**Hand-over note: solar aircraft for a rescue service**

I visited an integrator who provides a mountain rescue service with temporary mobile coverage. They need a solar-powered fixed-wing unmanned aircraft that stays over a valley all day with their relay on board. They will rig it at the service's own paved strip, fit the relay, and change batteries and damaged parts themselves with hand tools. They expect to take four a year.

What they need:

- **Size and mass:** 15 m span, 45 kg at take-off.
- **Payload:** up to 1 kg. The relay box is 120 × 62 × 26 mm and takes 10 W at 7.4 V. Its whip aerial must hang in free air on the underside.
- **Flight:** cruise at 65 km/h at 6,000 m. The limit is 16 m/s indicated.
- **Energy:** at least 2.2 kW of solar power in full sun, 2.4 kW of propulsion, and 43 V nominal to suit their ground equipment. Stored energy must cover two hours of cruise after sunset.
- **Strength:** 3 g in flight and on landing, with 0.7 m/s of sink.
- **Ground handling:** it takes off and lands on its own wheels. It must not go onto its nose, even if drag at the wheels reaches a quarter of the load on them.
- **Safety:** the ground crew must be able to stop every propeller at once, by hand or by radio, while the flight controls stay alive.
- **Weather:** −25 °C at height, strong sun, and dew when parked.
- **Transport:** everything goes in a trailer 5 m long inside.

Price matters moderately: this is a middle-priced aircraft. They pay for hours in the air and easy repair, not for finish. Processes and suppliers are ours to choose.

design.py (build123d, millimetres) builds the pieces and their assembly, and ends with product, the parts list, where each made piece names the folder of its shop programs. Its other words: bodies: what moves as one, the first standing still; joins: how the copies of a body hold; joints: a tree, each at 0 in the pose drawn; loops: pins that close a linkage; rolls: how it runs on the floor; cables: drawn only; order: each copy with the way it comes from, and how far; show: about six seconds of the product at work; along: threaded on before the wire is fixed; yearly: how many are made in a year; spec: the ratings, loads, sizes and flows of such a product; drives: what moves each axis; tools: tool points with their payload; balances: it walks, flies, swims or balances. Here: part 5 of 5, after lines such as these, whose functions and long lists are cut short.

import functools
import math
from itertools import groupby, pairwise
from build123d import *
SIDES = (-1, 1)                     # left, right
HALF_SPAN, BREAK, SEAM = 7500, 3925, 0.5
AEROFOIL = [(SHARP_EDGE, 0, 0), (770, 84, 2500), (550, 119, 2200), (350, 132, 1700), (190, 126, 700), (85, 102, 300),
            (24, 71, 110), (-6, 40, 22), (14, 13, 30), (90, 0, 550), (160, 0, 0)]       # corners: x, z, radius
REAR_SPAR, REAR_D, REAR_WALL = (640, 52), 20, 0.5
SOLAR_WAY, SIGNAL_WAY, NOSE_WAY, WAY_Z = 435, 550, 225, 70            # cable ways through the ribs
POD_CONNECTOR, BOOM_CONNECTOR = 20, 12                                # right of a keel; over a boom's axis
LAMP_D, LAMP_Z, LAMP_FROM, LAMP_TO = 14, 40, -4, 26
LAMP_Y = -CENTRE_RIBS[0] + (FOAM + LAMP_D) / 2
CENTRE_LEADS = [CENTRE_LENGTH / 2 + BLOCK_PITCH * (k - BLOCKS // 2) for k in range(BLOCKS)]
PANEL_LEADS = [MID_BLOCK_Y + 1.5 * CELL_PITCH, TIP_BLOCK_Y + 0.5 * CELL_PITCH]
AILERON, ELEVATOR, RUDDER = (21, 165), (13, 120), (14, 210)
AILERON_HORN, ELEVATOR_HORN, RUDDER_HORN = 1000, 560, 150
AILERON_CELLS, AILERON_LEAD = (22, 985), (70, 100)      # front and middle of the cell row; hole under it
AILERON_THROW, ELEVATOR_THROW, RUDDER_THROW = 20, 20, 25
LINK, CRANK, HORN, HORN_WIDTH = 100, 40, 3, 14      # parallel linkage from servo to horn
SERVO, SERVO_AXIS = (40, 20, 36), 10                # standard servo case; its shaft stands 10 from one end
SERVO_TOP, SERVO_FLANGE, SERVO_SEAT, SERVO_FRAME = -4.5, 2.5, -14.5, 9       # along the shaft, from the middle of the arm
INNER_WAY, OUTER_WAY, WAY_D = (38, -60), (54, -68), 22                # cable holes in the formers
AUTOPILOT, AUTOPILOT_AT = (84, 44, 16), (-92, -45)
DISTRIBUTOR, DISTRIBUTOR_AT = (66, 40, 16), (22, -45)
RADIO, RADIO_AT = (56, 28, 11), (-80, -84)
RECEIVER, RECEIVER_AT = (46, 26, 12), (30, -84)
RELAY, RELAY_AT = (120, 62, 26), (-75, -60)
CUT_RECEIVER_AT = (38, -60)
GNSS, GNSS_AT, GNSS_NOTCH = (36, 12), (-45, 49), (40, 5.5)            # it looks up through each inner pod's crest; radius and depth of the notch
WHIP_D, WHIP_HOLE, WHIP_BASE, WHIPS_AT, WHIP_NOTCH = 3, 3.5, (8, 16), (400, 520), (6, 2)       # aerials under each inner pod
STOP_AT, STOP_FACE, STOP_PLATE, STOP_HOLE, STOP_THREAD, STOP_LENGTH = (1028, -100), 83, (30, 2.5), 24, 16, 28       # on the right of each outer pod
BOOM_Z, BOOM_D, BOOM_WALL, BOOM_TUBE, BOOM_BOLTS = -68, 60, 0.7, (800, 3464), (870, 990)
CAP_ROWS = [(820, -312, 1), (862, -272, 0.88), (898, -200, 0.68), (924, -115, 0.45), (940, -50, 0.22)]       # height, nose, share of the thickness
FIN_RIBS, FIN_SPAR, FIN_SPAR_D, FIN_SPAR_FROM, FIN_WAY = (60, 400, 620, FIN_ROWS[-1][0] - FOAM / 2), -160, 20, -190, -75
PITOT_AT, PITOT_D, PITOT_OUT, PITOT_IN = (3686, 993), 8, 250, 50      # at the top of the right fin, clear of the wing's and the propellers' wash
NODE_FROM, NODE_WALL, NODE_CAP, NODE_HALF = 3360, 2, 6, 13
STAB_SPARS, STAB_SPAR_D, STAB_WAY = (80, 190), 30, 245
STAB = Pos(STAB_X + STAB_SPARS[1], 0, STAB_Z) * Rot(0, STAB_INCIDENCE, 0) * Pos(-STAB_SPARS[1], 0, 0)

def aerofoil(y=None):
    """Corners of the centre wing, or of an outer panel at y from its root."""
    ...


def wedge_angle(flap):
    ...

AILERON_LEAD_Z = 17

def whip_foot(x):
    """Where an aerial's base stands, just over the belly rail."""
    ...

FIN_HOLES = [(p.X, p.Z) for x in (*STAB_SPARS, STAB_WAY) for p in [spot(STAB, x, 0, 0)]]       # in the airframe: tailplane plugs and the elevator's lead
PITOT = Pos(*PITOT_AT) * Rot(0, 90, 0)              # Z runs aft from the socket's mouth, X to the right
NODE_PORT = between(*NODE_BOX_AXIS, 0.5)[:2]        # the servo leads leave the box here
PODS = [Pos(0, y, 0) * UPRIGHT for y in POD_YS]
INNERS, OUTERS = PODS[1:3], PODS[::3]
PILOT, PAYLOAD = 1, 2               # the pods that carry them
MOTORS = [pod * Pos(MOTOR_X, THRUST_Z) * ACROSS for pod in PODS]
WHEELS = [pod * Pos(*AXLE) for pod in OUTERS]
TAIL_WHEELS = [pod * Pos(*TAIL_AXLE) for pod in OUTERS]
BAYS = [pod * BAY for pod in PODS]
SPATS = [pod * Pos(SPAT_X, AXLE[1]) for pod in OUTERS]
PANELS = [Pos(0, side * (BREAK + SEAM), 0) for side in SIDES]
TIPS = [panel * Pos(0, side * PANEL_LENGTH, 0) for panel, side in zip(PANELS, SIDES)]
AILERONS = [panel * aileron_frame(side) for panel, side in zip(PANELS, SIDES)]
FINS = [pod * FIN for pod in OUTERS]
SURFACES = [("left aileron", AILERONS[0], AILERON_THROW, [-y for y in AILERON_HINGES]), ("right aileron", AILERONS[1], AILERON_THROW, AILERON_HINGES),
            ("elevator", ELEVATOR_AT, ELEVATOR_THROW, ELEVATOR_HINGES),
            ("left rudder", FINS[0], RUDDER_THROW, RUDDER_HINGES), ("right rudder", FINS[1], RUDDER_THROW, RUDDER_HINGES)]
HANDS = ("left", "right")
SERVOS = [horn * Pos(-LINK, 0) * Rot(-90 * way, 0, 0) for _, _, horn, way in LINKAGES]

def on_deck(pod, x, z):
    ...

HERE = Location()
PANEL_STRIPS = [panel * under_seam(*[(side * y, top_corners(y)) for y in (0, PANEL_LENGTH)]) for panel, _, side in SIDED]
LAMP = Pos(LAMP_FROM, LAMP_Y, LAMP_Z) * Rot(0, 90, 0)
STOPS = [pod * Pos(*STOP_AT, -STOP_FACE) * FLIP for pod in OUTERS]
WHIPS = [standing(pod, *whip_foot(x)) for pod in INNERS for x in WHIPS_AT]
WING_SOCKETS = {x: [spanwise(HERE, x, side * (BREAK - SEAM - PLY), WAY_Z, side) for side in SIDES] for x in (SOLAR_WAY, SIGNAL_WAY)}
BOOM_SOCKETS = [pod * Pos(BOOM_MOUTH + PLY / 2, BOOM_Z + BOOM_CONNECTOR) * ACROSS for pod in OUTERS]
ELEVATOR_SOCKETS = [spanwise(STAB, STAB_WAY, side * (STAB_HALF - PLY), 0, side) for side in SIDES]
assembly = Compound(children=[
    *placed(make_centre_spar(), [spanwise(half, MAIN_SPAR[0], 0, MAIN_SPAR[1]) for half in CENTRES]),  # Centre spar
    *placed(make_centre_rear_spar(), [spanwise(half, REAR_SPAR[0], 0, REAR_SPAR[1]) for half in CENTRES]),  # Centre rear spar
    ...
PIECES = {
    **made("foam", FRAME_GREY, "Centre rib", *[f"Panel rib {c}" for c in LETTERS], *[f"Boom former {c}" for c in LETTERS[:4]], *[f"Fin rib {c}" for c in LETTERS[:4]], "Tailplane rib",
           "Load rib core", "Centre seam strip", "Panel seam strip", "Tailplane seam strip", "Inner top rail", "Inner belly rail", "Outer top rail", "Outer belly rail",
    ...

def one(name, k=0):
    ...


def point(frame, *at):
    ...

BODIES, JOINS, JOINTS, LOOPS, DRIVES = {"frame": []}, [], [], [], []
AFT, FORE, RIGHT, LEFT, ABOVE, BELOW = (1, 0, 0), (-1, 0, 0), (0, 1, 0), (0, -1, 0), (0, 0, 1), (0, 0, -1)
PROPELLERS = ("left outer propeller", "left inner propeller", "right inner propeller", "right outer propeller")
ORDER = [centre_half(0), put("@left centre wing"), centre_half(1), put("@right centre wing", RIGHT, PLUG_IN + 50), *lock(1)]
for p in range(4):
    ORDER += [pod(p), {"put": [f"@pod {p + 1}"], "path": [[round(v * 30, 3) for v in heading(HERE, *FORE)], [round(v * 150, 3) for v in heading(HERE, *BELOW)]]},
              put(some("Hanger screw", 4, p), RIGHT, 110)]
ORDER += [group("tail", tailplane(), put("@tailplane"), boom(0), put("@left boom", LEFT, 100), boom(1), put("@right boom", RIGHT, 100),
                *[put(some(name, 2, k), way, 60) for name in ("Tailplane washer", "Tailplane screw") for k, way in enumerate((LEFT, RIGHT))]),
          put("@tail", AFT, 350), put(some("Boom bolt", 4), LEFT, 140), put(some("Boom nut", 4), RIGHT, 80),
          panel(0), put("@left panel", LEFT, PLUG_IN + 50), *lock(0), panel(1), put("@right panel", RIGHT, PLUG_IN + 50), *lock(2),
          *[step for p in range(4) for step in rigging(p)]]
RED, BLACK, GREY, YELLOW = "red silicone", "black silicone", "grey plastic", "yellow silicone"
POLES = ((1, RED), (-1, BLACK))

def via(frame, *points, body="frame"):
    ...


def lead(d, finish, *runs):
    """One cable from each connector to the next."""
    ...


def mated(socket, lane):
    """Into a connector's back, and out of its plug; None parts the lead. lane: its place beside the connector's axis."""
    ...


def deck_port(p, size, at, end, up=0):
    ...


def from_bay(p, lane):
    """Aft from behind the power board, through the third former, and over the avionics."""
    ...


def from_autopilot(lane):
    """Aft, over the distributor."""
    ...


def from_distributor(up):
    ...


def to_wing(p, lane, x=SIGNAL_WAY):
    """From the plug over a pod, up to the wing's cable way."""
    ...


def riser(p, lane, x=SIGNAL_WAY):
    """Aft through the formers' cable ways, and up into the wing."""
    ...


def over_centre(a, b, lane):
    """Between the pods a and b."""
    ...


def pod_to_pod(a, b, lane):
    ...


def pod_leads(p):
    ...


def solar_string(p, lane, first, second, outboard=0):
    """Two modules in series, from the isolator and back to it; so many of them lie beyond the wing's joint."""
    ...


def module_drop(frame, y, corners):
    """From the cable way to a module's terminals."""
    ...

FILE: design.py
def aileron_drop(k):
    """Through the web and a hinge slot; it passes close to the hinge line, and only bends there."""
    (x, y), side = AILERON_LEAD, SIDES[k]
    top = AILERON[0] / math.cos(math.radians(wedge_angle(AILERON))) - x * math.tan(math.radians(wedge_angle(AILERON)))
    return lambda pole: [*via(PANELS[k], (SOLAR_WAY, side * y + 2 * pole, WAY_Z + 2 * pole), (REAR_SPAR[0], side * y + 2 * pole, WAY_Z)),
                         *via(AILERONS[k], *[(u, side * y + 1.1 * pole, z) for u, z in ((-60, AILERON_LEAD_Z), (-25, AILERON_LEAD_Z), (-16, 13))]),
                         *via(AILERONS[k], *[(u, side * y + 1.1 * pole, z) for u, z in ((8, 12), (x - 20, -8), (x, -8), (x, top))], body=SURFACES[k][0])]


def servo_leads(i, route):
    """Minus, plus and signal, side by side from the distributor. route(lane) leads from the wing over the left inner pod to the servo's rib."""
    return [lead(d, colour, from_distributor(3 * (i - 2.5) + lane), riser(PILOT, lane), route(lane), via(SERVOS[i], *[(5 + lane, 0, SERVO_TOP - SERVO[2] - out) for out in (25, 0)]))
            for lane, d, colour in ((-1.8, 1.8, BLACK), (0, 1.8, RED), (1.5, 1.2, YELLOW))]


def down_the_boom(k, side, lane):
    """Into the socket, along the boom over its cross bolts, and out of that side of the tail node."""
    high = BOOM_Z + BOOM_CONNECTOR
    return [*over_centre(PILOT, 3 * k, lane), *to_wing(3 * k, lane)[::-1], *via(OUTERS[k], (SIGNAL_WAY + lane, high, -POD_CONNECTOR), (SIGNAL_WAY + 120, high, lane)),
            *mated(BOOM_SOCKETS[k], lane)[::-1], *via(OUTERS[k], (BOOM_TUBE[1] - 80, high + lane, side * 3), (BOOM_TUBE[1] + NODE_CAP, BOOM_Z + 6 + lane, side * 3)),
            *via(FINS[k], *[(NODE_PORT[0] + lane, NODE_PORT[1] + lane, side * out) for out in (3, 17.5)])]


def side_leads(k):
    side, outer = SIDES[k], OUTERS[k]
    centre = [module_drop(HERE, side * (SEAM + y), AEROFOIL) for y in CENTRE_LEADS]
    mid, tip = (module_drop(PANELS[k], side * y, aerofoil(y)) for y in PANEL_LEADS)
    beside, (x, z) = side * (AILERON_HORN - 90), FIN_HOLES[2]

    def to_aileron(lane):
        return [*over_centre(PILOT, 3 * k, lane), *mated(WING_SOCKETS[SIGNAL_WAY][k], lane), *via(PANELS[k], *[(u + lane, beside - side * lane, WAY_Z) for u in (SIGNAL_WAY, REAR_SPAR[0] + 20)])]

    def to_elevator(lane):
        return [*down_the_boom(k, -side, lane), *via(outer, *[(x + lane, z - dz, -side * 17.5) for dz in (60, 0)]), *mated(ELEVATOR_SOCKETS[k], lane)[3::-1]]

    def to_rudder(lane):
        return [*down_the_boom(k, side, lane), *via(FINS[k], *[(u + lane, v, side * w) for u, v, w in ((FIN_SPAR - 25, -130, 17), (FIN_SPAR + 25, -80, 15.5), (5 - LINK, 10, 0))])]

    back = STOP_FACE - STOP_LENGTH
    stop = via(outer, (SIGNAL_WAY + 5, -36, -46), (SIGNAL_WAY + 30, -135, -44), (STOP_AT[0] - 50, -135, -42), (*STOP_AT, 14 - back), (*STOP_AT, -back))
    return [*solar_string(1 + k, -3, *centre[:2]), *solar_string(1 + k, 3, *centre[2:4]), *solar_string(3 * k, -3, centre[4], tip, 1), *solar_string(3 * k, 3, aileron_drop(k), mid, 2),
            *servo_leads(k, to_aileron), *servo_leads(2 + k, to_elevator), *servo_leads(4 + k, to_rudder),
            lead(2, GREY, deck_port(PAYLOAD, RECEIVER, CUT_RECEIVER_AT, 1, 3 * k), riser(PAYLOAD, 5), over_centre(PAYLOAD, 3 * k, 5), to_wing(3 * k, 5)[::-1], stop)]


def coaxial(p, k, start):
    """From a radio's rear socket to the base of an aerial."""
    (y, z), (x, foot) = INNER_WAY, whip_foot(WHIPS_AT[k])
    return lead(2, BLACK, start, via(PODS[p], (90, z - 7, -y), (x - 60, z - 7, -y), *[(x, foot + 12, -out) for out in (20, WHIP_BASE[0] / 2)]))


def avionics_leads():
    pilot, payload = PODS[PILOT], PODS[PAYLOAD]
    autopilot, distributor, radio, receiver = (functools.partial(deck_port, PILOT, size, at) for size, at in (
        (AUTOPILOT, AUTOPILOT_AT), (DISTRIBUTOR, DISTRIBUTOR_AT), (RADIO, RADIO_AT), (RECEIVER, RECEIVER_AT)))
    relay, stop = (functools.partial(deck_port, PAYLOAD, size, at) for size, at in ((RELAY, RELAY_AT), (RECEIVER, CUT_RECEIVER_AT)))
    gnss = [via(pod, (*GNSS_AT, -12), (GNSS_AT[0], GNSS_AT[1] - 30, -12)) for pod in INNERS]
    up_the_fin = via(FINS[1], *[(FIN_SPAR - 40, v, w) for v, w in ((-130, -17), (12, -17), (48, 0), (CAP_ROWS[0][0] + 20, 0))])
    leads = [lead(3, GREY, autopilot(1, -4), distributor(-1, -4)[::-1]), lead(2, GREY, autopilot(-1, -10), radio(-1)[::-1]), lead(2, GREY, autopilot(1, -11), receiver(-1)[::-1]),
             lead(2, GREY, gnss[0], via(pilot, (-160, -10, -24)), autopilot(-1, 5)[::-1]),
             lead(2, GREY, gnss[1], from_bay(PAYLOAD, -6)[2:], pod_to_pod(PAYLOAD, PILOT, -6), from_autopilot(-6)[::-1]),
             lead(2, GREY, from_autopilot(2), riser(PILOT, 3), down_the_boom(1, -1, 3), up_the_fin, via(OUTERS[1] * PITOT, (0, 0, PITOT_IN + 20), (0, 0, PITOT_IN))),
             lead(2, GREY, from_autopilot(7), pod_to_pod(PILOT, PAYLOAD, -1), via(payload, (15, -42, -36)), relay(1, 16)[::-1]),
             coaxial(PILOT, 0, [*radio(1), *via(pilot, (-5, -76, -34))]), coaxial(PILOT, 1, receiver(1)),
             coaxial(PAYLOAD, 0, [*relay(1, -16), *via(payload, (15, -76, -36))]), coaxial(PAYLOAD, 1, stop(1, -7))]
    for pole, colour in POLES:
        lane = 1.1 * pole
        leads += [lead(2, colour, distributor(-1, 9 + lane), autopilot(1, 11 + lane)[::-1]),
                  lead(2, colour, from_distributor(lane + 3), pod_to_pod(PILOT, PAYLOAD, lane + 3), via(payload, (15, lane - 54, -37)), relay(1, lane + 6)[::-1]),
                  lead(1.5, colour, from_distributor(lane - 3), pod_to_pod(PILOT, PAYLOAD, lane - 3), stop(1, lane - 3)[::-1]),
                  lead(1.5, colour, from_distributor(lane), riser(PILOT, lane), via(HERE, (SIGNAL_WAY + lane, LAMP_Y - 100, WAY_Z), *[(x, LAMP_Y - 100 + lane, 11) for x in (400, 260)],
                       (NOSE_WAY + lane, LAMP_Y - 40, 50), (NOSE_WAY + lane, LAMP_Y + 20, 50)), via(LAMP, *[(lane, 0, LAMP_TO - LAMP_FROM + out) for out in (30, 0)]))]
    return leads


# Rails, one of each to a pod:
#   array, 51 to 55 V (78 V open and cold), 12 A: two strings of 90 to 96 cells, by 1 mm2 leads to the isolator, which is opened before a connector is parted, then to the tracker
#   pack, 43 V (50 V full), by 4 mm2 leads to the power board; the tracker (15 A) charges it through a 20 A fuse
#   motor bus: from the pack through a 30 A fuse and the contactor
# Rails of the whole aircraft:
#   7.4 V, 18 A peak: from either of the two converters, which hang on their packs by 5 A fuses of their own, by 2.5 mm2 leads to the distributor;
#     those from the right inner pod take the signal connectors' two 23 A ways, and every other core has a 5 A way of its own
#   5 V: from the autopilot's own regulator
# Loads:
#   each motor (14 A, 25 A peak): three 2.5 mm2 phases from its controller, which limits the current to these, senses the rotor without an encoder and brakes electrically
#   each controller: 4 mm2 leads from the motor bus; throttle from the autopilot, through the board's signal plug, which returns the current and the pack's voltage
#   six servos (3 A peak) with their position sensors: a 5 A output of the distributor each, by two 0.75 mm2 cores and a signal core, through the ribs and the booms
#   autopilot, stop receiver, relay payload and lamp: a 5 A output of the distributor each
#   pitot, both satellite receivers, telemetry radio and radio receiver: the autopilot's 5 V ports; the relay payload has its data from the autopilot
#   each tracker's fan: the tracker itself
# Stop: the stop receiver holds the four contactors on only while both stop buttons, behind the wing, are out and the crew's stop transmitter is released.
#   It doesn't need the autopilot, and leaves the servos powered. The buttons stay pressed until the hatches are shut and the crew are clear.
# The leads weigh about 2 kg. They run in braided sleeve, tied to the formers, with a loop of slack behind each plug; sleeves, ties and loops are left out,
# and leads that run together share one line
CABLES = [length for leads in (*map(pod_leads, range(4)), side_leads(0), side_leads(1), avionics_leads()) for lengths in leads for length in lengths]


def flight(turns, run, bank=0, climb=0, yaw=0):
    """Propellers counter-rotate; the surfaces go to that share of their throw."""
    return {**{name: 360 * turns * (1 if p < 2 else -1) for p, name in enumerate(PROPELLERS)}, "roll": run,
            **{f"{hand} {surface} servo": angle for hand, side in zip(HANDS, SIDES)
               for surface, angle in (("aileron", side * bank * AILERON_THROW), ("elevator", -climb * ELEVATOR_THROW), ("rudder", yaw * RUDDER_THROW))}}


SHOW = [{"move": flight(1, 0, 1, 1, 1), "seconds": 1}, {"move": flight(3, 0, -1, -1, -1), "seconds": 1.5}, {"move": flight(5, 200), "seconds": 1},
        {"move": flight(9, 1300, yaw=0.4), "seconds": 1.2, "steady": True}, {"move": flight(14, 3000, climb=0.8), "seconds": 1.3, "steady": True}]

product = {
    "name": "Solar-electric twin-boom UAV, 15 m span",
    "yearly": 4,
    "pieces": PIECES,
    "bodies": BODIES,
    "joins": JOINS,
    "joints": JOINTS,
    "loops": LOOPS,
    "drives": DRIVES,
    "balances": True,
    "tools": [{"on": "Relay payload-1", "at": point(on_deck(PODS[PAYLOAD], *RELAY_AT), 0, 0, RELAY[2]), "payload_kg": 1}],
    "rolls": {"along": [-1, 0, 0], "wheels": [*[[f"{hand} main wheel", one("Tyre", k)] for k, hand in enumerate(HANDS)],
                                              *[[f"{hand} tail wheel", one("Tail wheel", k)] for k, hand in enumerate(HANDS)]]},
    "cables": CABLES,
    "order": ORDER,
    "show": SHOW,
    "spec": {"grams": 45000, "size": [None, 2 * HALF_SPAN, None], "volts": 43, "watts": 2400,
             "loads": [{"on": "Tailplane spar-1", "newtons": 170, "way": list(BELOW), "at": point(STAB, STAB_SPARS[0], 0, 0)},
                       {"on": "Fin spar-1", "newtons": 70, "way": list(RIGHT), "at": point(FINS[0], FIN_SPAR, FIN_RIBS[1], 0)}]},
}
